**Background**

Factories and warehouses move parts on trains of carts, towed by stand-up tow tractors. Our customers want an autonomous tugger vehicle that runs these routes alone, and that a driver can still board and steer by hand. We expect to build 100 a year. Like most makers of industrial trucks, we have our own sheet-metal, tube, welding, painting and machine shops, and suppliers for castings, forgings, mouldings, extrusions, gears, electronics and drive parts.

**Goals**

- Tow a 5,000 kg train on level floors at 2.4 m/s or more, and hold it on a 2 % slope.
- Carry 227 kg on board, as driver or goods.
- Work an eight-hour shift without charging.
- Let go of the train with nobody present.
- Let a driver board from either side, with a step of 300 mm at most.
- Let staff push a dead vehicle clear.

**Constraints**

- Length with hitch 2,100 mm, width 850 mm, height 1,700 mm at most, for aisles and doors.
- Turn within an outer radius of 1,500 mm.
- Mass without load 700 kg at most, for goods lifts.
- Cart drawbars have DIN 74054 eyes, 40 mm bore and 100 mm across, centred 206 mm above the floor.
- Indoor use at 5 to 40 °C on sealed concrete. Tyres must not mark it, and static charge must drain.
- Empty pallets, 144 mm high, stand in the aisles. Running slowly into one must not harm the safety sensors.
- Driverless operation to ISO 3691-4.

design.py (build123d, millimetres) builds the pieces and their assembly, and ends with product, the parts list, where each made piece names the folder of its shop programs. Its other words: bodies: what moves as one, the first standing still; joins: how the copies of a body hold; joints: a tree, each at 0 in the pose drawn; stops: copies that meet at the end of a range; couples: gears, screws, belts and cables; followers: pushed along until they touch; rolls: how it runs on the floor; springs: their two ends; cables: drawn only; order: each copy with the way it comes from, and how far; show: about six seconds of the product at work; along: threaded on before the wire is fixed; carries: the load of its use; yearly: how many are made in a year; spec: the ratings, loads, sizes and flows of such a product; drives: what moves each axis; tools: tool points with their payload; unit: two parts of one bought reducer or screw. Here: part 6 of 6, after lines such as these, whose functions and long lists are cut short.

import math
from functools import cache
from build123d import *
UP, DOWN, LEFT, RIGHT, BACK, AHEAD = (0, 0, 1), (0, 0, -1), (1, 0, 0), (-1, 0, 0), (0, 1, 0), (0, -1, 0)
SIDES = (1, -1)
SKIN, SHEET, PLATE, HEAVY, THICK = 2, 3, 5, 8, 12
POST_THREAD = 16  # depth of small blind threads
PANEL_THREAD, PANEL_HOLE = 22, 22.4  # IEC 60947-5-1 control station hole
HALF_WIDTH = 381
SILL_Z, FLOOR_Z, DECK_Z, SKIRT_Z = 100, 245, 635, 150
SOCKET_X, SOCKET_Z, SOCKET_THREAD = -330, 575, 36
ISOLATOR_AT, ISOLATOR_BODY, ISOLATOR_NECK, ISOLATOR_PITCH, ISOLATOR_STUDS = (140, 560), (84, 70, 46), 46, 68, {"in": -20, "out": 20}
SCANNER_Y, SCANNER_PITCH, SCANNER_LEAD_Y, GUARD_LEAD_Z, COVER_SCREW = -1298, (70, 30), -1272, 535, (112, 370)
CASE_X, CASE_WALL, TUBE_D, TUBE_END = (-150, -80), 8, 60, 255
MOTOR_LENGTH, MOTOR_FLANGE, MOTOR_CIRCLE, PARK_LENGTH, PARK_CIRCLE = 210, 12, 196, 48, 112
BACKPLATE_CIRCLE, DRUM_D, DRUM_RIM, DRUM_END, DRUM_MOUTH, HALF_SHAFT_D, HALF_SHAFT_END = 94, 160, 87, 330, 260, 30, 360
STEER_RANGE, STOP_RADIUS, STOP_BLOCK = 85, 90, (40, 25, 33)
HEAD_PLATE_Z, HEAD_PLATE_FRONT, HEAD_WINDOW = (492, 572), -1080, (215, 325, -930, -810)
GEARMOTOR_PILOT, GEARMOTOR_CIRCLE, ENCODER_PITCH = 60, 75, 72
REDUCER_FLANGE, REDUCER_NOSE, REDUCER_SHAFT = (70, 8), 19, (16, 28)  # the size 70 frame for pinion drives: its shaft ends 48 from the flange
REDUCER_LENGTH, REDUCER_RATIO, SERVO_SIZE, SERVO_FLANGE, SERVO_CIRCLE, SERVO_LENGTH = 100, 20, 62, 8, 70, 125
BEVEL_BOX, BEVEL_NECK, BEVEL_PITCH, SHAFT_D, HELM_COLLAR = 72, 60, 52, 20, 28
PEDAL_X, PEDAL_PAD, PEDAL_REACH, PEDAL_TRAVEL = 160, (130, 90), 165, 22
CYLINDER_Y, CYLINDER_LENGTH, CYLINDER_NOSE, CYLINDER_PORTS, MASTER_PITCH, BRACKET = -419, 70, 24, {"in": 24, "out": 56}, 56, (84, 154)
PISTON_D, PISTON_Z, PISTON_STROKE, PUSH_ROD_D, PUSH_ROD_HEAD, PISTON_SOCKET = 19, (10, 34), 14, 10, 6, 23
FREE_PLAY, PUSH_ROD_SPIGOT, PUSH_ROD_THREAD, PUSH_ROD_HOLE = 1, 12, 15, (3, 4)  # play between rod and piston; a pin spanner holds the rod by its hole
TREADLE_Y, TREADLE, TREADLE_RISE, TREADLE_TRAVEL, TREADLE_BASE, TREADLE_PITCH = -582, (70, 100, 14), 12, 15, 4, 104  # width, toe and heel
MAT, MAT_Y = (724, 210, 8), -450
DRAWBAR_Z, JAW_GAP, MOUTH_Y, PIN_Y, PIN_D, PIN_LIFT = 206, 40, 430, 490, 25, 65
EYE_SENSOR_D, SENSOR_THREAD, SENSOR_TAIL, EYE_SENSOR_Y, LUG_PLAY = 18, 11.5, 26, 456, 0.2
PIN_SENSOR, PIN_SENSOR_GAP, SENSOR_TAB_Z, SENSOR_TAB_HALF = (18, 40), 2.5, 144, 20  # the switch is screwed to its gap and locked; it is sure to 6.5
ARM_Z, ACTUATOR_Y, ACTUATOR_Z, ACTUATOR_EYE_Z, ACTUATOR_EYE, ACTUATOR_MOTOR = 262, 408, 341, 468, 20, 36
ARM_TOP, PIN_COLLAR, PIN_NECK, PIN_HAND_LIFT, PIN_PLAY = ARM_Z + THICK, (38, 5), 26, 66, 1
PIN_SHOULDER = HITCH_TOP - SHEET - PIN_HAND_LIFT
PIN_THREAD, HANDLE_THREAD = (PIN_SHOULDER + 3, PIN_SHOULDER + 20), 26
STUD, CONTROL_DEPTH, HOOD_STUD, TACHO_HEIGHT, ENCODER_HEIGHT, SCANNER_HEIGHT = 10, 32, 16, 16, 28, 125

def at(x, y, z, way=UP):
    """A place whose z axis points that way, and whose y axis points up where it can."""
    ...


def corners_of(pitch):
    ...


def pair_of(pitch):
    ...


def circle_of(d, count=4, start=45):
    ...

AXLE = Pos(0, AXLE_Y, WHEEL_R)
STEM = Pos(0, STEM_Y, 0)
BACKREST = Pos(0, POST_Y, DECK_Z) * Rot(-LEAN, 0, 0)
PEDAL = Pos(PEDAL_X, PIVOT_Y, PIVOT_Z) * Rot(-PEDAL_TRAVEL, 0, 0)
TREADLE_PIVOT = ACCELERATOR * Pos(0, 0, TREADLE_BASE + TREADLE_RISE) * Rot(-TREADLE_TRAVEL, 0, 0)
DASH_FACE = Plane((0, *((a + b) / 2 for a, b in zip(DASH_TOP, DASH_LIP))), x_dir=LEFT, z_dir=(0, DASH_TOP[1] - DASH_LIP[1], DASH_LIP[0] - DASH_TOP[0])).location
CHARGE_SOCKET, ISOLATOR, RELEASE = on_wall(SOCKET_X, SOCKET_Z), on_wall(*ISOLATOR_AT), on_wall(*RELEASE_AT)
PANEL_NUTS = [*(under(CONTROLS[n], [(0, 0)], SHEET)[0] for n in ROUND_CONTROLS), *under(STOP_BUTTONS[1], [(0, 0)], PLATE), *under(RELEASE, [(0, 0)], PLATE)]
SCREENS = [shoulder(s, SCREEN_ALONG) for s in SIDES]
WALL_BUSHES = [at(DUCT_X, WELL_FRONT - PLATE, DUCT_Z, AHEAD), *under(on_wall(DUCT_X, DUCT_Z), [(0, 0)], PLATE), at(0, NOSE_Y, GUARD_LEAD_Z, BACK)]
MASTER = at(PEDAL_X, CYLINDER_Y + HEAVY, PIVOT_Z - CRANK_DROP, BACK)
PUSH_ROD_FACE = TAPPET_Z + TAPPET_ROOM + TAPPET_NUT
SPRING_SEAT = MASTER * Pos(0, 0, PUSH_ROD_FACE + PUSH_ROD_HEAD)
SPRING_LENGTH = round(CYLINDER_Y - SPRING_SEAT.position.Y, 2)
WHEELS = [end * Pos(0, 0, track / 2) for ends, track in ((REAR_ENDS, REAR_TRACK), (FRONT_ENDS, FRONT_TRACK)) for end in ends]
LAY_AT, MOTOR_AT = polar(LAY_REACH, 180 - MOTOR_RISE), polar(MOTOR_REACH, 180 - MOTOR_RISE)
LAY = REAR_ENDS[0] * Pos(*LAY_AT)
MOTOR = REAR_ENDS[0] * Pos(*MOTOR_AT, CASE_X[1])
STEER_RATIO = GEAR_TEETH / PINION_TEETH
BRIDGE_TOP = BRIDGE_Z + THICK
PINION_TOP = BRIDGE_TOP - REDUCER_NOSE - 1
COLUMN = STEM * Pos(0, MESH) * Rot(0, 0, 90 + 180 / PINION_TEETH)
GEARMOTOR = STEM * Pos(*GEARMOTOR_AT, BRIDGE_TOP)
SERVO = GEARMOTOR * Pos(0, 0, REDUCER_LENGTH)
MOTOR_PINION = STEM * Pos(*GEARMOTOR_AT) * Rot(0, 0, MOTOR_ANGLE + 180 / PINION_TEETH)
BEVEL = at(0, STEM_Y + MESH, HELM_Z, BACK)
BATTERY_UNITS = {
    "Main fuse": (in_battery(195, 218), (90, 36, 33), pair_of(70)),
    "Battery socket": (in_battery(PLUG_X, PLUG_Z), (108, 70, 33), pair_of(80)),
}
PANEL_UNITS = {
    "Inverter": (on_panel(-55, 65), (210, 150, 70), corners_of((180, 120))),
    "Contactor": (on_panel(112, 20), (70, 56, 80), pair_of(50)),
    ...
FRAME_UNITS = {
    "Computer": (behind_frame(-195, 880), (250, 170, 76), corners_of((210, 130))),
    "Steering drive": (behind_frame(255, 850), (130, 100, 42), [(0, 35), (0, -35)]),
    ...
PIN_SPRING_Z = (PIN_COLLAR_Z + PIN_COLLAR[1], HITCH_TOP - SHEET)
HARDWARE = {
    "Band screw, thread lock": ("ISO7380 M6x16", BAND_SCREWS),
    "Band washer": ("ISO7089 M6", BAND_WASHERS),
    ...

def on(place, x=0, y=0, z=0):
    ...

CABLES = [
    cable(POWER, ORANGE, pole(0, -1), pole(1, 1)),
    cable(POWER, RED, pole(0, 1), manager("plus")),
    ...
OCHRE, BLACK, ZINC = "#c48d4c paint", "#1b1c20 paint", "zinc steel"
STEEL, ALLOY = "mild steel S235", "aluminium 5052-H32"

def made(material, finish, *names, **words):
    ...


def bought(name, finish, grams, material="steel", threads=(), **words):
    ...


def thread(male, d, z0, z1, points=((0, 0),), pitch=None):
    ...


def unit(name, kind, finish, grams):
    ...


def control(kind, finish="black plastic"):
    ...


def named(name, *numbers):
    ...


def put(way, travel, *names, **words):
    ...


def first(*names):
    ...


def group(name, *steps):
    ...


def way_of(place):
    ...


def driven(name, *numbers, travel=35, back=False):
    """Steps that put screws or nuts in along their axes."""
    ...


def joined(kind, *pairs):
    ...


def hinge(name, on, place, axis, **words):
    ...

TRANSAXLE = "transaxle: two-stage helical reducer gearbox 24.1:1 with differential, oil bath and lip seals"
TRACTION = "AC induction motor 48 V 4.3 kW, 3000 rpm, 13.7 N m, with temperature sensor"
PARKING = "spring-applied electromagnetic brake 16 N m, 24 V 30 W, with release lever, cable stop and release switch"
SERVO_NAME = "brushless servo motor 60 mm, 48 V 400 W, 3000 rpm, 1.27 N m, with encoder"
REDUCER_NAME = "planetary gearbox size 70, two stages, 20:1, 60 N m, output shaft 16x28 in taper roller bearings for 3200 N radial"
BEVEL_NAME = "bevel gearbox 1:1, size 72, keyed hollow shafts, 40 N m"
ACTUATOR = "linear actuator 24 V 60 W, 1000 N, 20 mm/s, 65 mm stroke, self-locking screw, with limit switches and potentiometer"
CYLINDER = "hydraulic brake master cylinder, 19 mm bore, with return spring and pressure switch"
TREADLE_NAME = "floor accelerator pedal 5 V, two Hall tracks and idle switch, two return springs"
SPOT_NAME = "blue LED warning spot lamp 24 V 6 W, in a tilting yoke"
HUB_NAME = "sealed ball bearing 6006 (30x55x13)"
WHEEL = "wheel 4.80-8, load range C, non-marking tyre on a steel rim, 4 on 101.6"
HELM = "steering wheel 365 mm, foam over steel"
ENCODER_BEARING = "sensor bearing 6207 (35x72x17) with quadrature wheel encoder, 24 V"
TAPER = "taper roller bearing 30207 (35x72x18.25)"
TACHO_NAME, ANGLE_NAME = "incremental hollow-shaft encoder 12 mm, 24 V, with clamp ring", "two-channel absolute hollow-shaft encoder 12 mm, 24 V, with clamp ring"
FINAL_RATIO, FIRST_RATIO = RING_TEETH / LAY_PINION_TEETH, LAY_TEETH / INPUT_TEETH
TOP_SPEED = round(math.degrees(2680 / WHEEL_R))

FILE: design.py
WALL_NORMAL, DASH_NORMAL, BACKREST_UP = way_of(WALL_BUSHES[1]), way_of(DASH_FACE), way_of(BACKREST)

product = {
    "name": "Autonomous tugger vehicle (stand-up tow tractor robot)",
    "yearly": 100,  # an estimate
    "pieces": {
        **made(STEEL, OCHRE, "Floor", "Side plate", "Bulkhead", "Back wall", "Cable duct", "Pedal lug", "Cylinder bracket", "Wheelhouse wall", "Axle saddle", "Panel ledge", "Rear plate", "Deck",
               "Lower head plate", "Upper head plate", "Steering stop", "Strut lug", "Nose band", "Left lamp pocket", "Right lamp pocket", "Lamp pocket roof", "Backrest post", "Back panel", "Hoop upright",
               "Hoop bar", "Back plate", "Cowl wall", "Neck rib", "Rim post", "Rim rafter", "Console cheek", "Console", "Console foot"),
        **made("structural steel S355", OCHRE, "Head tube"),
        **made(STEEL, BLACK, "Left bumper", "Right bumper", "Bumper strut", "Guard plate", "Guard rib", "Lip gusset", "Scanner guard", "Guard cover", "Scanner visor", "Pedal pad", "Battery tub", "Battery end", "Narrow battery rail",
               "Wide battery rail", "Battery lid", "Lid rib", "Lid ledge", "Hitch lid", "Actuator hood", "Handle loop", "Hitch apron", "Actuator lug"),
        **made(STEEL, BLACK, "Sensor tab", threads=thread(False, PIN_SENSOR[0], 0, HEAVY, pitch=1)),
        **made("structural steel S355", BLACK, "Hitch plate", "Hitch cheek", "Upper jaw", "Hitch throat", "Brake pedal"),
        **made("structural steel S355", BLACK, "Lower jaw", threads=thread(False, EYE_SENSOR_D, 0, THICK, [(0, EYE_SENSOR_Y)], pitch=1)),
        **made(ALLOY, BLACK, "Left housing side", "Right housing side", "Housing front", "Hood skirt", "Housing lug", "Dash plate"),
        **made(ALLOY, "aluminium", "Sensor frame", "Frame rib", "Power panel", "Gear guard"),
        **made("aluminium 6061-T6", "aluminium", "Gear bridge", "Lidar post"),
        **made("alloy steel 42CrMo4", "blackened steel", "Stem", "Front axle", "Steering gear", "Pinion", "Motor pinion", "Pinion shaft", "Wheel shaft"),  # quenched and tempered
        **made("alloy steel 42CrMo4", "blackened steel", "Hitch pin", threads=thread(True, 12, *reversed(PIN_THREAD))),
        **made(STEEL, BLACK, "Handle stem", threads=thread(False, 12, PIN_SHOULDER, PIN_SHOULDER + HANDLE_THREAD)),
        **made("steel C45", "blackened steel", "Steering column", "Column stub"),
        **made("steel C45", "blackened steel", "Push rod", threads=thread(False, 8, PUSH_ROD_FACE, PUSH_ROD_FACE + PUSH_ROD_THREAD)),
        **made("free-cutting steel 11SMnPb30", ZINC, "Bridge post", "Column housing", "Seal carrier"),
        **made(STEEL, ZINC, "Lift arm", "Guide sleeve", "Hub spacer"),
        **made("ductile iron", BLACK, "Brake drum", "Front hub"),
        **made("spring steel", "steel", "Pedal spring", "Hitch spring"),
        **made("resin", "#3d8bff plastic", "Light diffuser"),
        **made("foam", "black rubber", "Light gasket", "Diffuser gasket"),
        **made("FR4", "green plastic", "Interface board", "Light board"),
        **{name: {"bought": size} for name, (size, _) in HARDWARE.items()},
        "Hub bearing inner ring": bought(HUB_NAME, "steel", 45),
        "Hub bearing outer ring": bought(HUB_NAME, "steel", 75),
        "Bridge bearing inner ring": {"bought": "BEARING 6003"},
        "Bridge bearing outer ring": {"bought": "BEARING 6003"},
        "Stop pin": {"bought": "ISO2338 16x40"},
        "Pedal clip": {"bought": "DIN6799 8"},
        "Head bearing cone": bought(TAPER, "steel", 210),
        "Head bearing cup": bought(TAPER, "steel", 120),
        "Head seal": bought("V-ring seal VA-70 NBR", "black rubber", 12, "rubber NBR"),
        "Universal joint": bought("single universal joint DIN 808, 14x28x60, with pin holes", "steel", 190),
        "Spring pin": bought("slotted spring pin ISO 8752 5x28", "blackened steel", 3),
        "Pinion shim": bought("support washer 14x22x1.5", "steel", 3),
        "Stem nut": bought("self-locking bearing nut M30x1.5", "steel", 65, threads=thread(False, 30, 0, 10, pitch=1.5)),
        "Gear key": bought("parallel key DIN 6885 B 10x8x22", "steel", 14),
        "Drum key": bought("parallel key DIN 6885 A 8x7x36", "steel", 15),
        "Key": bought("parallel key DIN 6885 A 5x5x25", "steel", 5),
        "Wheel key": bought("parallel key DIN 6885 A 6x6x20", "steel", 5),
        "Pedal pin": bought("clevis pin 10x28 with a groove for a clip", ZINC, 22),
        "Pinion washer": bought("shaft end washer 5.3x24x3", ZINC, 10),
        "Seam washer": bought("thick washer DIN 7349 6.4x17x3", ZINC, 5),
        "Wheel shaft washer": bought("thick washer DIN 7349 13x30x6", ZINC, 27),
        "Deck weld nut": bought("hexagon weld nut DIN 929 M10", OCHRE, 10, threads=thread(False, 10, 0, 8)),
        "Guide rod": bought("ground, hard-chromed linear shaft 25x160", "chrome", 615),
        "Guide bush": bought("PTFE-lined plain bush 25x28x20", "steel", 19),
        "Housing tape": bought("self-adhesive closed-cell foam tape 24x3", "black rubber", 15, "foam"),
        "Seam seal": bought("self-adhesive closed-cell foam tape 9x6", "black rubber", 14, "foam"),
        "Lid seal": bought("self-adhesive sealing strip 18x2", "black rubber", 20, "rubber EPDM"),
        "Tyre": bought(WHEEL, "#6d9297 plastic", 7000, "rubber NR"),
        "Rim": bought(WHEEL, BLACK, 2800),
        "Transaxle case": bought(TRANSAXLE, BLACK, 17000, "cast iron", [
            *(t for s in SIDES for t in thread(False, 8, s * TUBE_END, s * (TUBE_END - THICK), circle_of(BACKPLATE_CIRCLE))),
            *thread(False, 8, CASE_X[1], CASE_X[1] - 14, [(MOTOR_AT[0] + x, MOTOR_AT[1] + y) for x, y in circle_of(MOTOR_CIRCLE, start=30)])]),
        "Differential": bought(TRANSAXLE, "steel", 4500),
        "Lay shaft": bought(TRANSAXLE, "steel", 2000),
        "Input pinion": bought(TRANSAXLE, "steel", 200),
        "Left half shaft": bought(TRANSAXLE, "steel", 2900, threads=thread(True, 20, HALF_SHAFT_END, DRUM_END - 1, pitch=1.5)),
        "Right half shaft": bought(TRANSAXLE, "steel", 1700, threads=thread(True, 20, HALF_SHAFT_END, DRUM_END - 1, pitch=1.5)),
        "Encoder bearing inner ring": bought(ENCODER_BEARING, "steel", 110),
        "Encoder bearing outer ring": bought(ENCODER_BEARING, "steel", 220),
        "Drum brake": bought("self-adjusting hydraulic drum brake 160x25: backplate, shoes and wheel cylinder", BLACK, 1300),
        "Traction motor stator": bought(TRACTION, "#55595e paint", 19000, "aluminium", thread(False, 6, MOTOR_LENGTH, MOTOR_LENGTH - 14, circle_of(PARK_CIRCLE, 3, 90))),
        "Traction motor rotor": bought(TRACTION, "steel", 8000),
        "Parking brake": bought(PARKING, ZINC, 2300, threads=thread(False, 4, PARK_LENGTH, PARK_LENGTH - 13, pair_of(ENCODER_PITCH))),
        "Parking brake disc": bought(PARKING, "steel", 250),
        "Motor encoder": bought(TACHO_NAME, "black plastic", 70, "aluminium"),
        "Motor encoder rotor": bought(TACHO_NAME, "steel", 30),
        "Steering encoder": bought(ANGLE_NAME, "aluminium", 180, "aluminium"),
        "Steering encoder rotor": bought(ANGLE_NAME, "steel", 50),
        "Steering motor stator": bought(SERVO_NAME, BLACK, 950, "aluminium"),
        "Steering motor rotor": bought(SERVO_NAME, "steel", 450),
        "Steering reducer": bought(REDUCER_NAME, "steel", 1450, threads=thread(False, 4, REDUCER_LENGTH, REDUCER_LENGTH - 12, circle_of(SERVO_CIRCLE))),
        "Steering reducer input": bought(REDUCER_NAME, "steel", 450),

        "Steering reducer shaft": bought(REDUCER_NAME, "steel", 480, threads=thread(False, 5, PINION_TOP - REDUCER_SHAFT[1], PINION_TOP - REDUCER_SHAFT[1] + POST_THREAD)),
        "Bevel gearbox": bought(BEVEL_NAME, "aluminium", 800, "aluminium", thread(False, 6, BEVEL_BOX / 2, BEVEL_BOX / 2 - 14, corners_of((BEVEL_PITCH, BEVEL_PITCH)))),
        "Bevel input": bought(BEVEL_NAME, "steel", 260),
        "Bevel output": bought(BEVEL_NAME, "steel", 180),
        "Steering wheel": bought(HELM, "#26282c plastic", 1400),
        "Steering wheel cap": bought("push-in centre cap 56 mm", "black plastic", 20, "PP"),
        "Master cylinder": bought(CYLINDER, "aluminium", 240, "aluminium", thread(False, 6, 0, 12, pair_of(MASTER_PITCH))),
        "Brake piston": bought(CYLINDER, "steel", 60),
        "Brake fluid reservoir": bought("remote brake fluid reservoir 60 ml with screw cap", "white plastic", 110, "PP"),
        "Accelerator": bought(TREADLE_NAME, "black plastic", 220, "PA6-GF30"),
        "Accelerator treadle": bought(TREADLE_NAME, "black plastic", 140, "PA6-GF30"),
        "Hitch sensor": bought("inductive proximity switch M18x1, flush, 12 mm range, 24 V", "steel", 50, threads=thread(True, EYE_SENSOR_D, SENSOR_THREAD, 0, pitch=1)),
        "Pin sensor": bought("inductive proximity switch M18x1, flush, 8 mm range, 24 V", "steel", 45, threads=thread(True, PIN_SENSOR[0], 0, -PIN_SENSOR[1], pitch=1)),
        "Sensor lock nut": bought("lock nut M18x1", "brass", 9, "brass", thread(False, PIN_SENSOR[0], 0, 5, pitch=1)),
        "Hitch actuator": bought(ACTUATOR, "aluminium", 900, "aluminium"),
        "Actuator rod": bought(ACTUATOR, "steel", 200, threads=thread(True, 10, ARM_Z - 15, ARM_TOP)),
        "Battery module": bought("lithium iron phosphate battery module, 8 cells, 25.6 V 242 Ah, 6200 Wh, with cell taps and thermistors", "#3a6ea8 plastic", 41000, "aluminium"),
        "Battery manager": bought("battery management and protection unit, 16 cells, 250 A, CAN, with disconnect, wake input and fused charge plug", "grey plastic", 2200, "aluminium"),
        **unit("Inverter", "AC motor controller 48 V 350 A, CAN, with regenerative braking, precharge and two-channel safe torque off", "aluminium", 2900),
        **unit("Contactor", "main contactor 250 A, 24 V coil with suppressor and mirror contact", "black plastic", 650),
        **unit("Main fuse", "class T fuse 175 A 160 V DC, breaking 20 kA, in its holder", "black plastic", 200),
        **unit("Fuse block", "electronic fuse and terminal block 58 V, 20 A, 15 A and 5 A, reset by the key, with negative bus", "black plastic", 150),
        **unit("Hitch relay", "force-guided safety relay in a sealed case, 24 V coil with suppressor, two contacts of 8 A and a feedback contact", "yellow plastic", 140),
        **unit("Battery socket", "touch-proof panel socket, two poles of 350 A, with charging and pilot contacts", "blue plastic", 400),
        "Battery plug": bought("right-angle battery plug, two poles of 350 A, with charging and pilot contacts and a pull grip", "blue plastic", 350, "PA6-GF30"),
        **unit("Converter", "isolated DC-DC converter 48 V to 24 V, 500 W", "aluminium", 1100),
        **unit("Computer", "rugged GPU computer 24 V 90 W with Wi-Fi, modem and CAN", "#44484d paint", 3600),
        **unit("Steering drive", "brushless servo drive 48 V 30 A peak, CAN, safe torque off", "#44484d paint", 480),
        **unit("Safety controller", "safety controller 24 V 5 W, two channels, relay outputs 2 A, speed monitor and CAN", "yellow plastic", 420),
        **unit("Supply block", "24 V distribution block with four electronic fuses, 3 A to 10 A, reset by the key", "grey plastic", 120),
        **unit("Ethernet switch", "industrial Ethernet switch, 8 ports, PoE, 24 V", "#44484d paint", 350),
        **unit("Inertial unit", "inertial measurement unit, USB", "orange paint", 60),
        **unit("Spot socket", "keyed two-pole lead socket, 24 V 5 A", "black plastic", 20),
        **unit("Antenna socket", "keyed coaxial lead socket", "black plastic", 25),
        **unit("Camera", "colour camera, PoE 3 W", "black plastic", 70),
        "Lidar": bought("3D lidar, 360 degrees, 30 m, 10 Hz, PoE 16 W", "#e4e6e8 paint", 520, "aluminium"),
        "Safety scanner": bought("safety laser scanner, 5 m protective field, 24 V 7 W", "#23303f plastic", 1100, "aluminium", thread(False, 5, 0, 11, corners_of(SCANNER_PITCH))),
        "Depth camera": bought("time-of-flight depth camera, PoE 6 W", "#2f6f78 plastic", 160, "aluminium"),
        "Touchscreen": bought("7 inch panel touchscreen, gasketed, PoE 8 W", "#27404c plastic", 520, "aluminium"),
        "Headlamp": bought("LED headlamp 24 V 10 W", "white plastic", 220, "PC"),
        "Rear lamp": bought("LED work lamp 24 V 6 W", "white plastic", 150, "PC"),
        "Signal lamp": bought("LED stop and turn lamp 24 V 3 W, smoked lens", "#33282a plastic", 200, "PC"),
        "Blue spot lamp": bought(SPOT_NAME, "#2b4a6b paint", 380, "aluminium"),
        "Spot yoke": bought(SPOT_NAME, BLACK, 90, threads=thread(True, 12, 0, -HOOD_STUD)),
        "Antenna": bought("Wi-Fi and cellular puck antenna", "#1d2030 plastic", 110, "ASA", thread(True, 12, 0, -HOOD_STUD)),
        "Service port": bought("sealed Ethernet socket box", "black plastic", 80, "PA6"),
        "Horn": bought("disc horn 24 V 24 W", BLACK, 200, threads=thread(True, 8, 0, -HEAVY)),
        "Fan": bought("fan 80x25, 24 V 2 W, with filter and guard", "black plastic", 90, "PBT-GF30"),
        "Presence mat": bought("pressure-sensitive switch mat, self-adhesive, 24 V", "#1f2126 plastic", 1500, "rubber NBR"),
        "Wall grommet": bought("snap bushing grommet 50 mm for 5 mm plate", "black plastic", 5, "PA6"),
        "Head plate grommet": bought("snap bushing grommet 50 mm for 8 mm plate", "black plastic", 6, "PA6"),
        "Way grommet": bought("snap bushing grommet 24 mm for 5 mm plate", "black plastic", 2, "PA6"),
        "Lidar grommet": bought("split sealing grommet 24 mm for 5 mm plate and a 6 mm lead", "black rubber", 5, "rubber EPDM"),
        "Harness grommet": bought("split multi-cable sealing grommet 50 mm for 8 mm plate", "black rubber", 20, "rubber EPDM"),
        "Camera window": bought("glass window 32x2", "clear", 4, "glass"),
        "Bay grommet": bought("snap bushing grommet 14 mm for 8 mm plate", "black plastic", 1, "PA6"),
        "Frame grommet": bought("snap bushing grommet 44 mm for 4 mm plate", "black plastic", 4, "PA6"),
        "Battery grommet": bought("oval grommet 124x36 for 5 mm plate", "black rubber", 14, "rubber EPDM"),
        "Lead grommet": bought("snap bushing grommet 14 mm for 5 mm plate", "black plastic", 1, "PA6"),
        "Scanner grommet": bought("snap bushing grommet 24 mm for 8 mm plate", "black plastic", 2, "PA6"),
        "Emergency stop button": control("emergency stop button 22 mm, two channels", "red plastic"),
        "Mode switch": control("selector switch 22 mm, three poles, manual or autonomous"),
        "Horn button": control("push button 22 mm"),
        "Reset button": control("push button 22 mm"),
        "Key switch": control("key switch 22 mm, two poles"),
        "Brake release handle": control("turn-to-lock T-handle for a Bowden cable, 22 mm panel bush", "red plastic"),
        "Charging socket": bought("round charging socket M36, 48 V, two contacts of 50 A and two for the interlock, with cap", "black plastic", 120, "PA6", thread(True, SOCKET_THREAD, 0, -16, pitch=1.5)),
        "Socket nut": bought("panel nut M36x1.5", "brass", 22, "brass", thread(False, SOCKET_THREAD, 0, 5, pitch=1.5)),
        "Battery isolator": bought("battery isolator switch 250 A 80 V, load breaking, with lockable handle", "red plastic", 380, "PA6-GF30", thread(False, 6, -PLATE, -PLATE - 14, pair_of(ISOLATOR_PITCH))),
        "Rocker switch": bought("sealed snap-in rocker switch 21x37, 24 V 15 A", "black plastic", 30, "PA6"),
        "Panel nut": bought("panel nut M22x1", "black plastic", 3, "PA6", thread(False, PANEL_THREAD, 0, 5, pitch=1)),
    },
    "bodies": {
        "chassis": ["Floor-1"],
        "steering": ["Stem-1", "Front axle-1", "Axle set screw, thread lock-1", *named("Hub spacer", 1, 2), *named("Hub bearing inner ring", 1, 2, 3, 4), *named("Axle washer", 3, 4), *named("Axle nut", 3, 4),
                     *named("Head bearing cone", 1, 2), "Steering gear-1", *named("Gear key", 1, 2), "Bridge bearing inner ring-2", "Stop pin-1", "Stem nut-1", "Steering encoder rotor-1", "Seal carrier-1", "Head seal-1"],
        **{name: [f"Tyre-{n}", f"Rim-{n}", *named("Wheel bolt, thread lock", *range(4 * n - 3, 4 * n + 1)), *rest] for n, (name, rest) in enumerate({
            "rear left wheel": ["Left half shaft-1", "Encoder bearing inner ring-1", "Drum key-1", "Brake drum-1", "Axle washer-1", "Axle nut-1"],
            "rear right wheel": ["Right half shaft-1", "Encoder bearing inner ring-2", "Drum key-2", "Brake drum-2", "Axle washer-2", "Axle nut-2"],
            "front left wheel": ["Front hub-1", *named("Hub bearing outer ring", 1, 2)],
            "front right wheel": ["Front hub-2", *named("Hub bearing outer ring", 3, 4)]}.items(), 1)},
        "rear axle": ["Differential-1"],
        "lay shaft": ["Lay shaft-1"],
        "traction rotor": ["Traction motor rotor-1", "Input pinion-1", "Parking brake disc-1", "Motor encoder rotor-1"],
        "column": ["Steering column-1", "Pinion shaft-1", "Column stub-1", *named("Universal joint", 1, 2), *named("Spring pin", 1, 2, 3, 4), *named("Bridge bearing inner ring", 1, 3),
                   "Pinion-1", "Pinion shim-1", "Pinion washer-1", "Pinion screw, thread lock-1", *named("Key", 1, 2), "Bevel output-1"],
        "steering rotor": ["Steering motor rotor-1", "Steering reducer input-1"],
        "motor pinion": ["Steering reducer shaft-1", "Motor pinion-1", "Pinion washer-2", "Pinion screw, thread lock-2", "Key-3"],
        "steering wheel": ["Wheel shaft-1", "Bevel input-1", "Steering wheel-1", "Steering wheel cap-1", *named("Wheel key", 1, 2), *named("Wheel shaft washer", 1, 2), *named("Wheel shaft nut", 1, 2)],
        "hitch release": ["Actuator rod-1", "Lift arm-1", "Lift arm nut-1", "Guide sleeve-1", *named("Guide bush", 1, 2)],
        "hitch pin": ["Hitch pin-1", "Hitch spring-1", "Handle stem-1", "Handle loop-1"],
        "brake pedal": ["Brake pedal-1", "Pedal pad-1", *named("Pad screw, thread lock", 1, 2)],
        "push rod": ["Push rod-1", "Push rod screw-1", "Push rod lock nut-1", "Pedal spring-1"],
        "brake piston": ["Brake piston-1"],
        "accelerator": ["Accelerator treadle-1"],
    },
    "joins": [
        *joined("weld",  # MIG fillet and butt welds, the rim bars on their inner side only; TIG on the aluminium housing
                ("Floor", "Bulkhead", "Back wall", "Cable duct", *named("Pedal lug", 1, 2), "Cylinder bracket"), ("Cylinder bracket", *named("Pedal lug", 1, 2)),
                *((f"Side plate-{n}", "Floor", "Bulkhead", "Back wall", "Rear plate", "Deck", "Lower head plate", "Upper head plate", "Nose band", f"Backrest post-{n}") for n in (1, 2)),
                *((f"Wheelhouse wall-{n}", f"Axle saddle-{n}", f"Panel ledge-{n}", "Back wall", "Rear plate", "Deck") for n in (1, 2)),
                *((f"Axle saddle-{n}", "Back wall", "Rear plate") for n in (1, 2)), ("Left bumper", "Bumper strut-1"), ("Right bumper", "Bumper strut-2"),
                ("Deck", "Rear plate", *named("Deck weld nut", 1, 2, 3, 4)), ("Head tube", "Lower head plate", "Upper head plate"), ("Upper head plate", "Bulkhead", *named("Steering stop", 1, 2)), ("Lower head plate", "Bulkhead", *named("Strut lug", 1, 2)),
                ("Nose band", "Left lamp pocket", "Right lamp pocket", *named("Lamp pocket roof", 1, 2)), ("Left lamp pocket", "Lamp pocket roof-1"), ("Right lamp pocket", "Lamp pocket roof-2"),
                ("Back panel", *named("Backrest post", 1, 2), *named("Hoop upright", 1, 2), "Back plate"),
                ("Hoop bar", *named("Hoop upright", 1, 2), "Back plate"), ("Cowl wall", "Bulkhead", "Console", *named("Console cheek", 1, 2), *named("Rim post", 1, 2), *named("Rim rafter", 1, 2), *named("Neck rib", 1, 2)),
                ("Console", *named("Console cheek", 1, 2), "Console foot"), ("Guard plate", "Guard cover", "Scanner visor", *named("Guard rib", 1, 2), *named("Lip gusset", 1, 2)),
                ("Left housing side", *named("Housing lug", 1, 2)), ("Right housing side", *named("Housing lug", 3, 4)),
                ("Housing front", "Left housing side", "Right housing side", "Hood skirt"), ("Hood skirt", "Left housing side", "Right housing side"),
                ("Battery tub", *named("Battery end", 1, 2), "Narrow battery rail", "Wide battery rail"), ("Battery end-1", "Lid ledge-1"), ("Battery end-2", "Lid ledge-2"),
                ("Battery lid", *named("Lid rib", 1, 2, 3, 4, 5)), ("Sensor frame", *named("Frame rib", 1, 2)),
                ("Hitch plate", *named("Hitch cheek", 1, 2), "Lower jaw", "Upper jaw", *named("Actuator lug", 1, 2)), ("Hitch throat", "Lower jaw", "Upper jaw"), ("Hitch apron", "Sensor tab"),
                *((f"Hitch cheek-{n}", "Lower jaw", "Upper jaw", "Hitch apron") for n in (1, 2)),
                ("Hitch lid", "Actuator hood"), ("Handle stem", "Handle loop"), ("Lift arm", "Guide sleeve")),
        *joined("press",
                ("Left housing side", "Band nut-1", *named("Screen nut", 1, 2, 3, 4)), ("Right housing side", "Band nut-2", *named("Screen nut", 5, 6, 7, 8)),
                ("Hood skirt", *named("Band nut", 3, 4, 5, 6, 7)), ("Housing front", "Cover nut-1", *named("Standoff", 1, 2, 3, 4)), ("Sensor frame", *named("Frame nut", 1, 2), *named("Standoff", *range(5, 11))),
                ("Guard plate", *named("Guard nut", 1, 2, 3, 4)), ("Left lamp pocket", *named("Headlamp nut", 1, 2)), ("Right lamp pocket", *named("Headlamp nut", 3, 4)),
                ("Console", *named("Dash nut", 1, 2, 3, 4)), ("Guard cover", *named("Cover nut", 2, 3)),
                ("Upper jaw", "Guide rod"), ("Guide sleeve", *named("Guide bush", 1, 2)),
                *((f"Housing lug-{n}", f"Seam nut-{n}") for n in (1, 2, 3, 4)), ("Battery socket", "Battery plug"),
                ("Universal joint-1", *named("Spring pin", 1, 2)), ("Universal joint-2", *named("Spring pin", 3, 4)), ("Seal carrier", "Head seal"),
                ("Head tube", *named("Head bearing cup", 1, 2)), ("Stem", "Seal carrier", "Head bearing cone-1", "Front axle"), ("Steering gear", "Stop pin"), ("Steering wheel", "Steering wheel cap"),
                ("Front hub-1", *named("Hub bearing outer ring", 1, 2)), ("Front hub-2", *named("Hub bearing outer ring", 3, 4)),
                ("Gear bridge", "Bridge bearing outer ring-2"), ("Column housing", *named("Bridge bearing outer ring", 1, 3)), ("Pinion shaft", "Bridge bearing inner ring-1"),
                ("Transaxle case", *named("Encoder bearing outer ring", 1, 2)),
                ("Left half shaft", "Encoder bearing inner ring-1"), ("Right half shaft", "Encoder bearing inner ring-2")),
        *joined("clamp", ("Stem", "Steering encoder rotor"), ("Traction motor rotor", "Motor encoder rotor")),
        *joined("snap", ("Dash plate", *named("Rocker switch", 1, 2)), ("Bulkhead", "Wall grommet-1"), ("Back wall", "Wall grommet-2"),
                ("Lower head plate", "Head plate grommet-1"), ("Upper head plate", "Harness grommet-1"), ("Wheelhouse wall-1", *named("Way grommet", 1, 2, 3)),
                ("Wheelhouse wall-2", *named("Way grommet", 4, 5, 6)), ("Back wall", "Way grommet-7"), ("Scanner visor", "Way grommet-8"), ("Cowl wall", "Lidar grommet"), ("Guard plate", "Wall grommet-3"),
                ("Bulkhead", "Lead grommet"), ("Lower head plate", "Bay grommet-5"), ("Upper head plate", "Scanner grommet", *named("Bay grommet", 1, 2, 3, 4)),
                ("Sensor frame", *named("Frame grommet", 1, 2, 3)), ("Deck", "Battery grommet")),
        *joined("glue", ("Floor", "Presence mat"), ("Housing front", "Camera window"), ("Hood skirt", "Housing tape"), ("Housing front", "Seam seal"), ("Lid ledge-1", "Lid seal-1"), ("Lid ledge-2", "Lid seal-2")),
    ],
    "joints": [
        hinge("rear left wheel", "chassis", WHEELS[0], LEFT),
        hinge("rear right wheel", "chassis", WHEELS[1], LEFT),
        hinge("rear axle", "chassis", AXLE * Pos(sum(CASE_X) / 2, 0, 0), LEFT),
        hinge("lay shaft", "chassis", LAY * Pos(0, 0, sum(CASE_X) / 2), LEFT),
        hinge("traction rotor", "chassis", MOTOR, LEFT),
        hinge("steering", "chassis", STEM * Pos(0, 0, HEAD_PLATE_Z[0]), UP, range=[-STEER_RANGE, STEER_RANGE]),
        hinge("front left wheel", "steering", WHEELS[2], LEFT),
        hinge("front right wheel", "steering", WHEELS[3], LEFT),
        hinge("column", "chassis", COLUMN * Pos(0, 0, BRIDGE_TOP), UP),
        hinge("motor pinion", "chassis", GEARMOTOR, UP),
        hinge("steering rotor", "chassis", SERVO, UP),
        hinge("steering wheel", "chassis", BEVEL, BACK),
        {"name": "hitch release", "type": "slide", "on": "chassis", "moves": "hitch release", "at": [0, ACTUATOR_Y, ACTUATOR_Z], "axis": list(UP), "range": [0, PIN_LIFT]},
        {"name": "hitch pin", "type": "slide", "on": "chassis", "moves": "hitch pin", "at": [0, PIN_Y, DRAWBAR_Z], "axis": list(UP), "range": [0, PIN_HAND_LIFT]},
        hinge("brake pedal", "chassis", PEDAL, LEFT, range=[0, PEDAL_TRAVEL]),
        {"name": "push rod", "type": "slide", "on": "chassis", "moves": "push rod", "at": list(MASTER.position), "axis": list(BACK), "range": [0, PISTON_STROKE]},
        {"name": "brake piston", "type": "slide", "on": "chassis", "moves": "brake piston", "at": list(MASTER.position), "axis": list(BACK), "range": [0, PISTON_STROKE]},
        hinge("accelerator", "chassis", TREADLE_PIVOT, LEFT, range=[0, TREADLE_TRAVEL], holds_by="hand"),
    ],
    "stops": [
        *({"joint": "hitch release", "at": end, "between": ["Actuator rod-1", "Hitch actuator-1"]} for end in (0, PIN_LIFT)),
        {"joint": "hitch pin", "at": 0, "between": ["Hitch pin-1", "Upper jaw-1"]},
        {"joint": "brake piston", "at": 0, "between": ["Brake piston-1", "Master cylinder-1"]},
        *({"joint": "brake pedal", "at": end, "between": [part, "Floor-1"]} for end, part in ((0, "Brake pedal-1"), (PEDAL_TRAVEL, "Pedal pad-1"))),
        *({"joint": "accelerator", "at": end, "between": ["Accelerator treadle-1", "Accelerator-1"]} for end in (0, TREADLE_TRAVEL)),
    ],
    "couples": [
        {"follows": "rear left wheel", "drive": "rear axle", "ratio": 1, "between": ["Left half shaft-1", "Differential-1"], "unit": True},
        {"follows": "rear right wheel", "drive": "rear axle", "ratio": 1, "between": ["Right half shaft-1", "Differential-1"], "unit": True},
        {"follows": "lay shaft", "drive": "rear axle", "ratio": -FINAL_RATIO, "between": ["Lay shaft-1", "Differential-1"], "unit": True},
        {"follows": "traction rotor", "drive": "lay shaft", "ratio": -FIRST_RATIO, "between": ["Input pinion-1", "Lay shaft-1"], "unit": True},
        {"follows": "column", "drive": "steering", "ratio": -STEER_RATIO, "between": ["Pinion-1", "Steering gear-1"]},
        {"follows": "motor pinion", "drive": "steering", "ratio": -STEER_RATIO, "between": ["Motor pinion-1", "Steering gear-1"]},
        {"follows": "steering rotor", "drive": "motor pinion", "ratio": REDUCER_RATIO, "between": ["Steering reducer input-1", "Steering reducer shaft-1"], "unit": True},
        {"follows": "steering wheel", "drive": "column", "ratio": -1, "between": ["Bevel input-1", "Bevel output-1"], "unit": True},
    ],
    "followers": [{"joint": "push rod", "between": ["Push rod screw-1", "Brake pedal-1"], "toward": -1},
                  {"joint": "brake piston", "between": ["Brake piston-1", "Push rod-1"], "toward": -1},
                  {"joint": "hitch pin", "between": ["Hitch pin-1", "Lift arm-1"], "toward": -1}],
    "springs": [{"copy": "Pedal spring-1", "from": ["push rod", list(SPRING_SEAT.position)], "to": ["chassis", list(on(SPRING_SEAT, z=SPRING_LENGTH))]},
                {"copy": "Hitch spring-1", "from": ["hitch pin", [0, PIN_Y, PIN_SPRING_Z[0]]], "to": ["chassis", [0, PIN_Y, PIN_SPRING_Z[1]]]}],
    "rolls": {"along": list(AHEAD), "wheels": [["rear left wheel", "Tyre-1"], ["rear right wheel", "Tyre-2"], ["front left wheel", "Tyre-3"], ["front right wheel", "Tyre-4"]],
              "driven_by": "rear left wheel"},
    "drives": [
        {"joint": "rear axle", "by": ["Traction motor stator-1", "Traction motor rotor-1"], "rated": 310, "peak": 700, "speed": TOP_SPEED, "brake": True},
        {"joint": "steering", "by": ["Steering motor stator-1", "Steering motor rotor-1"], "rated": 130, "peak": 200, "speed": 60},
        {"joint": "hitch release", "by": ["Hitch actuator-1", "Actuator rod-1"], "rated": 1000, "peak": 1500, "speed": 20},
    ],
    "tools": [{"on": "Presence mat-1", "at": [0, MAT_Y, FLOOR_Z + MAT[2]], "payload_kg": 227}],
    "carries": [{"on": ["Floor-1"], "newtons": 2230}, {"on": ["Battery lid-1"], "newtons": 2230}],  # the load on board, in the well or on the deck
    "cables": CABLES,
    "order": [  # leads are laid, plugged and tied as their ends go in, and the brakes are bled last; these steps are left out
        first("Floor"), put(DOWN, 40, "Cylinder bracket"), put(DOWN, 100, *named("Pedal lug", 1, 2)), put(DOWN, 100, "Cable duct"), put(AHEAD, 150, "Bulkhead"), put(BACK, 150, "Back wall"),
        *(step for n in (1, 2) for step in (group(f"wheelhouse {n}", first(f"Wheelhouse wall-{n}"), put(DOWN, 30, f"Axle saddle-{n}"), put((RIGHT, LEFT)[n - 1], 60, f"Panel ledge-{n}")), put(BACK, 100, f"@wheelhouse {n}"))),
        group("deck", first("Deck"), put(DOWN, 20, *named("Deck weld nut", 1, 2, 3, 4))), put(BACK, 550, "@deck"), put(BACK, 50, "Rear plate"), put(LEFT, 50, "Side plate-1"), put(RIGHT, 50, "Side plate-2"),
        group("head", first("Head tube"), put(DOWN, 80, "Lower head plate"), put(UP, 80, "Upper head plate"), put(UP, 50, *named("Steering stop", 1, 2)), put(DOWN, 50, *named("Strut lug", 1, 2))), put(AHEAD, 400, "@head"),
        group("nose", first("Nose band"), put(BACK, 250, "Left lamp pocket", "Right lamp pocket"), *driven("Headlamp nut", travel=15), put(UP, 60, *named("Lamp pocket roof", 1, 2))),
        put(AHEAD, 100, "@nose"),
        group("backrest", first("Back panel"), put(LEFT, 30, "Backrest post-1"), put(RIGHT, 30, "Backrest post-2"), put(BACKREST_UP, 50, *named("Hoop upright", 1, 2)),
              put(BACKREST_UP, 50, "Hoop bar"), put(AHEAD, 10, "Back plate", path=[list((BACKREST * Pos(0, -80, 0)).position - BACKREST.position)])), put(UP, 450, "@backrest"),
        group("console", first("Console"), *driven("Dash nut", travel=15), put(DOWN, 20, "Console foot")),
        group("cowl", first("Cowl wall"), put(BACK, 50, "@console"), put(LEFT, 200, "Console cheek-1"), put(RIGHT, 200, "Console cheek-2"), put(BACK, 150, *named("Rim post", 1, 2)), put(BACK, 150, *named("Rim rafter", 1, 2), *named("Neck rib", 1, 2))),
        put(UP, 150, "@cowl"),

        put(AHEAD, 30, "Wall grommet-1", "Lead grommet"), put(WALL_NORMAL, 30, "Wall grommet-2", "Way grommet-7"), put(DOWN, 30, "Head plate grommet-1", "Bay grommet-5", "Horn"), put(UP, 30, "Harness grommet-1", path=[[0, 0, 30], [0, -200, 0], [0, 0, 100]]),
        put(RIGHT, 100, *named("Way grommet", 1, 2, 3)), put(LEFT, 100, *named("Way grommet", 4, 5, 6)), put(UP, 30, "Scanner grommet", *named("Bay grommet", 1, 2, 3)),
        put(UP, 30, "Bay grommet-4", path=[[0, 0, 30], [0, -200, 0], [0, 0, 100]]),
        put(AHEAD, 200, *named("Headlamp", 1, 2)), *driven("Headlamp screw"),
        put(BACK, 40, *named("Rear lamp", 1, 2), *named("Signal lamp", 1, 2)), *driven("Rear lamp screw"), *driven("Static cord screw, thread lock"),
        put(way_of(CHARGE_SOCKET), 50, "Charging socket"), put(WALL_NORMAL, 40, "Socket nut"), put(WALL_NORMAL, 180, "Battery isolator", path=[[round(180 * v, 3) for v in WALL_NORMAL], [0, 0, 200]]), *driven("Isolator screw, thread lock"),
        put(way_of(RELEASE), 50, "Brake release handle"), put(WALL_NORMAL, 40, "Panel nut-7"), put(UP, 20, "Battery grommet", path=[[0, 0, 20], [0, 200, 0]]),
        put(BACK, 150, "Emergency stop button-2", path=[[0, 150, 0], [-150, 0, 0]]), put(AHEAD, 40, "Panel nut-6"),
        put(UP, 50, "Service port"), *driven("Port screw", travel=60), put(UP, 40, "Brake fluid reservoir", path=[[0, 0, 40], [0, 150, 0], [-150, 0, 0]]), *driven("Reservoir screw", travel=90), *driven("Clip screw, thread lock", travel=150),
        group("guard cover", first("Guard cover"), *driven("Cover nut", 2, 3, travel=15)),
        group("bumper guard", first("Guard plate"), put(BACK, 30, *named("Guard rib", 1, 2)), put(AHEAD, 100, *named("Lip gusset", 1, 2)), *driven("Guard nut", travel=15), put(AHEAD, 50, "Scanner visor"), put(AHEAD, 50, "@guard cover"),
              *driven("Cover screw, thread lock", 2, 3), put(DOWN, 30, "Way grommet-8"), put(BACK, 30, "Wall grommet-3"), *driven("Aiming screw, thread lock"), put(AHEAD, 120, "Safety scanner"), *driven("Scanner screw, thread lock"),
              put(AHEAD, 120, "Scanner guard"), *driven("Scanner guard screw, thread lock"), put(AHEAD, 30, "Depth camera"), *driven("Depth camera screw")),
        put(AHEAD, 60, "@bumper guard"), *driven("Guard screw, thread lock"),

        *(group(f"hub {n}", first(f"Front hub-{n}"), put(out, 40, f"Hub bearing inner ring-{2 * n}", f"Hub bearing outer ring-{2 * n}"), put(back, 80, f"Hub spacer-{n}"),
                put(back, 40, f"Hub bearing inner ring-{2 * n - 1}", f"Hub bearing outer ring-{2 * n - 1}")) for n, out, back in ((1, LEFT, RIGHT), (2, RIGHT, LEFT))),
        put(DOWN, 60, "Head bearing cup-1"), put(UP, 60, "Head bearing cup-2"),  # each cup is pressed to its shoulder while the tube is empty
        group("fork", first("Stem"), put(LEFT, 180, "Front axle"), *driven("Axle set screw, thread lock"), put(UP, 280, "Seal carrier"), put(UP, 280, "Head seal"), put(UP, 280, "Head bearing cone-1"),
              put(LEFT, 130, "@hub 1"), put(RIGHT, 130, "@hub 2"), *driven("Axle washer", 3, 4), *driven("Axle nut", 3, 4), put(LEFT, 130, "Tyre-3", "Rim-3"), put(RIGHT, 130, "Tyre-4", "Rim-4"), *driven("Wheel bolt, thread lock", *range(9, 17))),
        put(DOWN, 320, "@fork"), put(UP, 110, "Head bearing cone-2"), put(LEFT, 20, "Gear key-1"), put(RIGHT, 20, "Gear key-2"),
        group("gear", first("Steering gear"), put(DOWN, 30, "Stop pin")), put(UP, 120, "@gear"), put(UP, 70, "Stem nut"),
        *(group(f"bumper {n}", first(half), put(BACK, 60, f"Bumper strut-{n}")) for n, half in enumerate(("Left bumper", "Right bumper"), 1)), put(DOWN, 320, "@bumper 1"), put(DOWN, 320, "@bumper 2"),
        *driven("Bumper screw, thread lock"), *driven("Guard bolt, thread lock"), *driven("Strut washer"), *driven("Strut bolt, thread lock"),
        put(UP, 110, *named("Bridge post", 1, 2, 3, 4)),
        group("column housing", first("Column housing"), *(put(way, 30, f"Bridge bearing inner ring-{n}", f"Bridge bearing outer ring-{n}") for n, way in ((1, UP), (3, DOWN))), put(UP, 100, "Pinion shaft")),
        group("steering drive", first("Gear bridge"), put(UP, 30, "Bridge bearing inner ring-2", "Bridge bearing outer ring-2"), put(DOWN, 80, "@column housing"), *driven("Column housing screw, thread lock"),
              put(DOWN, 40, "Pinion shim"), put(UP, 30, "Universal joint-1"), put(UP, 30, "Steering column"), put(UP, 30, "Universal joint-2"), put(UP, 30, "Column stub"),
              put(way_of(COLUMN * at(0, 0, 0, LEFT)), 35, *named("Spring pin", 1, 2, 3, 4)),
              put(UP, 60, "Steering reducer", "Steering reducer shaft", "Steering reducer input"), *driven("Reducer screw, thread lock"),
              put(UP, 40, "Steering motor stator", "Steering motor rotor"), *driven("Steering motor screw, thread lock"),
              put(way_of(COLUMN * at(0, 0, 0, LEFT)), 15, *named("Key", 1, 2)), put(way_of(MOTOR_PINION * at(0, 0, 0, LEFT)), 15, "Key-3"),
              put(DOWN, 40, "Pinion", "Motor pinion"), put(DOWN, 15, *named("Pinion washer", 1, 2)), *driven("Pinion screw, thread lock")),
        put(UP, 750, "@steering drive"), *driven("Bridge washer"), *driven("Bridge bolt, thread lock", travel=110), put(UP, 50, "Steering encoder", "Steering encoder rotor"), *driven("Steering encoder screw, thread lock"),
        put(UP, 120, "Gear guard"), *driven("Gear guard screw, thread lock"),
        put(AHEAD, 40, "Fan"), *driven("Fan screw"), put(UP, 140, "Bevel gearbox", "Bevel input", "Bevel output"), *driven("Gearbox screw, thread lock"), put(BACK, 30, "Lidar grommet"),
        group("wheel shaft", first("Wheel shaft"), put(RIGHT, 15, *named("Wheel key", 1, 2))), put(BACK, 110, "@wheel shaft"), put(AHEAD, 35, "Wheel shaft washer-1"), *driven("Wheel shaft nut", 1),

        group("axle", first("Transaxle case", "Differential", "Lay shaft", "Input pinion", "Left half shaft", "Right half shaft"),
              put(LEFT, 60, "Traction motor stator", "Traction motor rotor"), *driven("Motor screw, thread lock"), put(LEFT, 80, "Parking brake", "Parking brake disc"), *driven("Parking brake screw, thread lock"),
              put(LEFT, 30, "Motor encoder", "Motor encoder rotor"), *driven("Motor encoder screw, thread lock"),
              *(step for n, out, key in ((1, LEFT, BACK), (2, RIGHT, AHEAD)) for step in (
                  put(out, 130, f"Encoder bearing inner ring-{n}", f"Encoder bearing outer ring-{n}"), put(out, 130, f"Drum brake-{n}"), *driven("Backplate screw, thread lock", *range(4 * n - 3, 4 * n + 1)),
                  put(key, 15, f"Drum key-{n}"), put(out, 110, f"Brake drum-{n}"), *driven("Axle washer", n), *driven("Axle nut", n)))),
        put(DOWN, 350, "@axle"), *driven("Axle bolt, thread lock", travel=200),
        put(LEFT, 150, "Tyre-1", "Rim-1"), put(RIGHT, 150, "Tyre-2", "Rim-2"), *driven("Wheel bolt, thread lock", *range(1, 9)),

        put(DOWN, 160, "Brake pedal", turn={"at": list(PEDAL.position), "axis": list(LEFT), "angle": PEDAL_TRAVEL}), put(RIGHT, 40, "Pedal pin"), put(AHEAD, 20, "Pedal clip"),
        put(way_of(PEDAL), 30, "Pedal pad"), *driven("Pad screw, thread lock"),
        group("master cylinder", first("Master cylinder", "Brake piston"), put(AHEAD, 40, "Pedal spring"), put(AHEAD, 80, "Push rod"), *driven("Push rod lock nut"), *driven("Push rod screw")),
        put(DOWN, 100, "@master cylinder"), *driven("Cylinder screw, thread lock"),  # then the free play is set and locked, from below
        put(UP, 40, "Accelerator", "Accelerator treadle"), *driven("Accelerator screw, thread lock"),
        put(UP, 40, "Presence mat"),
        group("dash", first("Dash plate"), put(DASH_NORMAL, 50, "Emergency stop button", "Mode switch", "Horn button", "Reset button", "Key switch", *named("Rocker switch", 1, 2)),
              put(way_of(PANEL_NUTS[0]), 40, *named("Panel nut", 1, 2, 3, 4, 5))),
        put(DASH_NORMAL, 50, "@dash"), *driven("Dash screw, thread lock"),
        group("power panel", first("Power panel"), put(UP, 30, *PANEL_UNITS), *driven("Panel unit screw, thread lock")), put(UP, 220, "@power panel"), *driven("Panel screw, thread lock"),

        group("lift arm", first("Lift arm"), put(UP, 30, "Guide sleeve"), put(DOWN, 30, "Guide bush-1"), put(UP, 30, "Guide bush-2")),
        group("actuator", first("Hitch actuator", "Actuator rod"), put(DOWN, 80, "@lift arm"), *driven("Lift arm nut")),
        group("apron", first("Hitch apron"), put(AHEAD, 30, "Sensor tab")),
        group("hitch lid", first("Hitch lid"), put(UP, 30, "Actuator hood")),
        group("handle", first("Handle stem"), put(UP, 30, "Handle loop")),
        group("hitch", first("Hitch plate"), put(BACK, 30, "Lower jaw", "Upper jaw", *named("Actuator lug", 1, 2)), put(BACK, 150, "Hitch throat"), put(LEFT, 60, "Hitch cheek-1"), put(RIGHT, 60, "Hitch cheek-2"),
              put(BACK, 100, "@apron"), put(DOWN, 80, "Hitch sensor", "Pin sensor"), put(DOWN, 50, "Sensor lock nut"), put(BACK, 220, "@actuator"), put(UP, 180, "Guide rod"),
              *driven("Actuator bolt", travel=60), *driven("Actuator bolt nut"), put(UP, 240, "Hitch pin"), put(UP, 130, "Hitch spring"),
              put(UP, 190, "@hitch lid"), *driven("Hitch lid screw, thread lock"), put(UP, 150, "@handle")),  # the handle is screwed on with thread lock
        put(BACK, 40, "@hitch"), *driven("Hitch bolt, thread lock"),

        *(group(f"battery end {n}", first(f"Battery end-{n}"), put(way, 30, f"Lid ledge-{n}")) for n, way in ((1, RIGHT), (2, LEFT))),
        group("lid", first("Battery lid"), put(DOWN, 40, *named("Lid rib", 1, 2, 3, 4, 5))),
        group("battery", first("Battery tub"), put(UP, 320, "Narrow battery rail", "Wide battery rail"), put(LEFT, 30, "@battery end 1"), put(RIGHT, 30, "@battery end 2"),
              put(BACK, 30, *BATTERY_UNITS), *driven("Battery unit screw, thread lock"),
              put(UP, 350, *named("Battery module", 1, 2), "Battery manager"), *driven("Module screw, thread lock", travel=320), put(UP, 70, *named("Lid seal", 1, 2))),
        put(BACK, 200, "@battery", path=[[0, 200, 0], [0, 0, 800]]),  # it is set down on the deck behind the backrest and pushed home
        *driven("Battery bolt, thread lock", travel=340), put(AHEAD, 60, "Battery plug"),
        put(UP, 60, "@lid", path=[[0, 0, 60], [0, 550, 0]]), *driven("Battery lid screw, thread lock"),

        group("sensor frame", first("Sensor frame"), put(AHEAD, 80, *named("Frame rib", 1, 2)), *driven("Frame nut", travel=15), *driven("Standoff", *range(5, 11), back=True), put(BACK, 20, *named("Frame grommet", 1, 2)), put(UP, 20, "Frame grommet-3"),
              put(BACK, 60, *list(FRAME_UNITS)[:-1]),
              put(AHEAD, 30, "Camera"), *driven("Frame unit screw, thread lock"), put(AHEAD, 30, "Interface board"), *driven("Board screw", *range(5, 11)), put(UP, 30, *named("Lidar post", 1, 2, 3, 4)), *driven("Post screw, thread lock")),
        put(UP, 800, "@sensor frame"), *driven("Frame bolt, thread lock"), *driven("Frame screw, thread lock"),
        put(BACK, 70, "Steering wheel"), put(BACK, 50, "Wheel shaft washer-2"), *driven("Wheel shaft nut", 2, travel=50), put(BACK, 20, "Steering wheel cap"),
        group("housing", first("Housing front"), put(LEFT, 40, "Left housing side"), put(RIGHT, 40, "Right housing side"), put(AHEAD, 60, "Hood skirt"), put(BACK, 50, *named("Housing lug", 1, 2, 3, 4)),
              *driven("Seam nut", travel=15), put(BACK, 20, "Camera window"),
              *driven("Band nut", travel=15), *driven("Screen nut", travel=15), *driven("Cover nut", 1, travel=15), *driven("Standoff", 1, 2, 3, 4, back=True), *driven("Cover screw, thread lock", 1),
              put(DOWN, 40, "Housing tape"), put(BACK, 40, "Seam seal"), put(UP, 30, "Spot yoke", "Blue spot lamp", "Antenna"), *driven("Hood nut, thread lock"), *driven("Spot bolt", travel=50), *driven("Spot bolt nut")),
        put(UP, 820, "@housing"), put(BACK, 35, *named("Seam washer", 1, 2, 3, 4)), *(step for n in (1, 2, 3, 4) for step in driven("Seam screw, thread lock", n, travel=60)), *driven("Band washer"), *driven("Band screw, thread lock"),
        *(put(way_of(screen), 40, f"Touchscreen-{n}") for n, screen in enumerate(SCREENS, 1)), *driven("Screen screw"),
        put(UP, 100, "Light board"), *driven("Board screw", 1, 2, 3, 4), put(UP, 100, "Diffuser gasket"), put(UP, 100, "Light diffuser"), put(UP, 20, "Light gasket"), put(UP, 20, "Lidar"), *driven("Lidar screw, thread lock"),
    ],
    "show": [
        {"light": True, "seconds": 0.5},
        {"move": {"rear axle": 270, "accelerator": TREADLE_TRAVEL}, "seconds": 1.5},
        {"move": {"steering": 60, "accelerator": 0}, "seconds": 1},
        {"move": {"steering": -60}, "seconds": 1.5},
        {"move": {"steering": 0}, "seconds": 0.8},
        {"move": {"hitch release": PIN_LIFT, "brake pedal": PEDAL_TRAVEL}, "seconds": 0.8},
        {"move": {"rear axle": 340, "brake pedal": 0}, "seconds": 1.3},
    ],
    "spec": {
        "grams": 570000, "size": [2 * HALF_WIDTH, None, None], "volts": 48, "run_hours": 8,
        "watts": 1200, "ambient": 55,  # estimates: the mean draw over a shift, and the air in the electronics bay on a day of 40 C
        "loads": [{"on": "Hitch pin-1", "newtons": 3400, "way": list(BACK), "at": [0, PIN_Y, DRAWBAR_Z]}],  # peak drawbar pull
    },
}
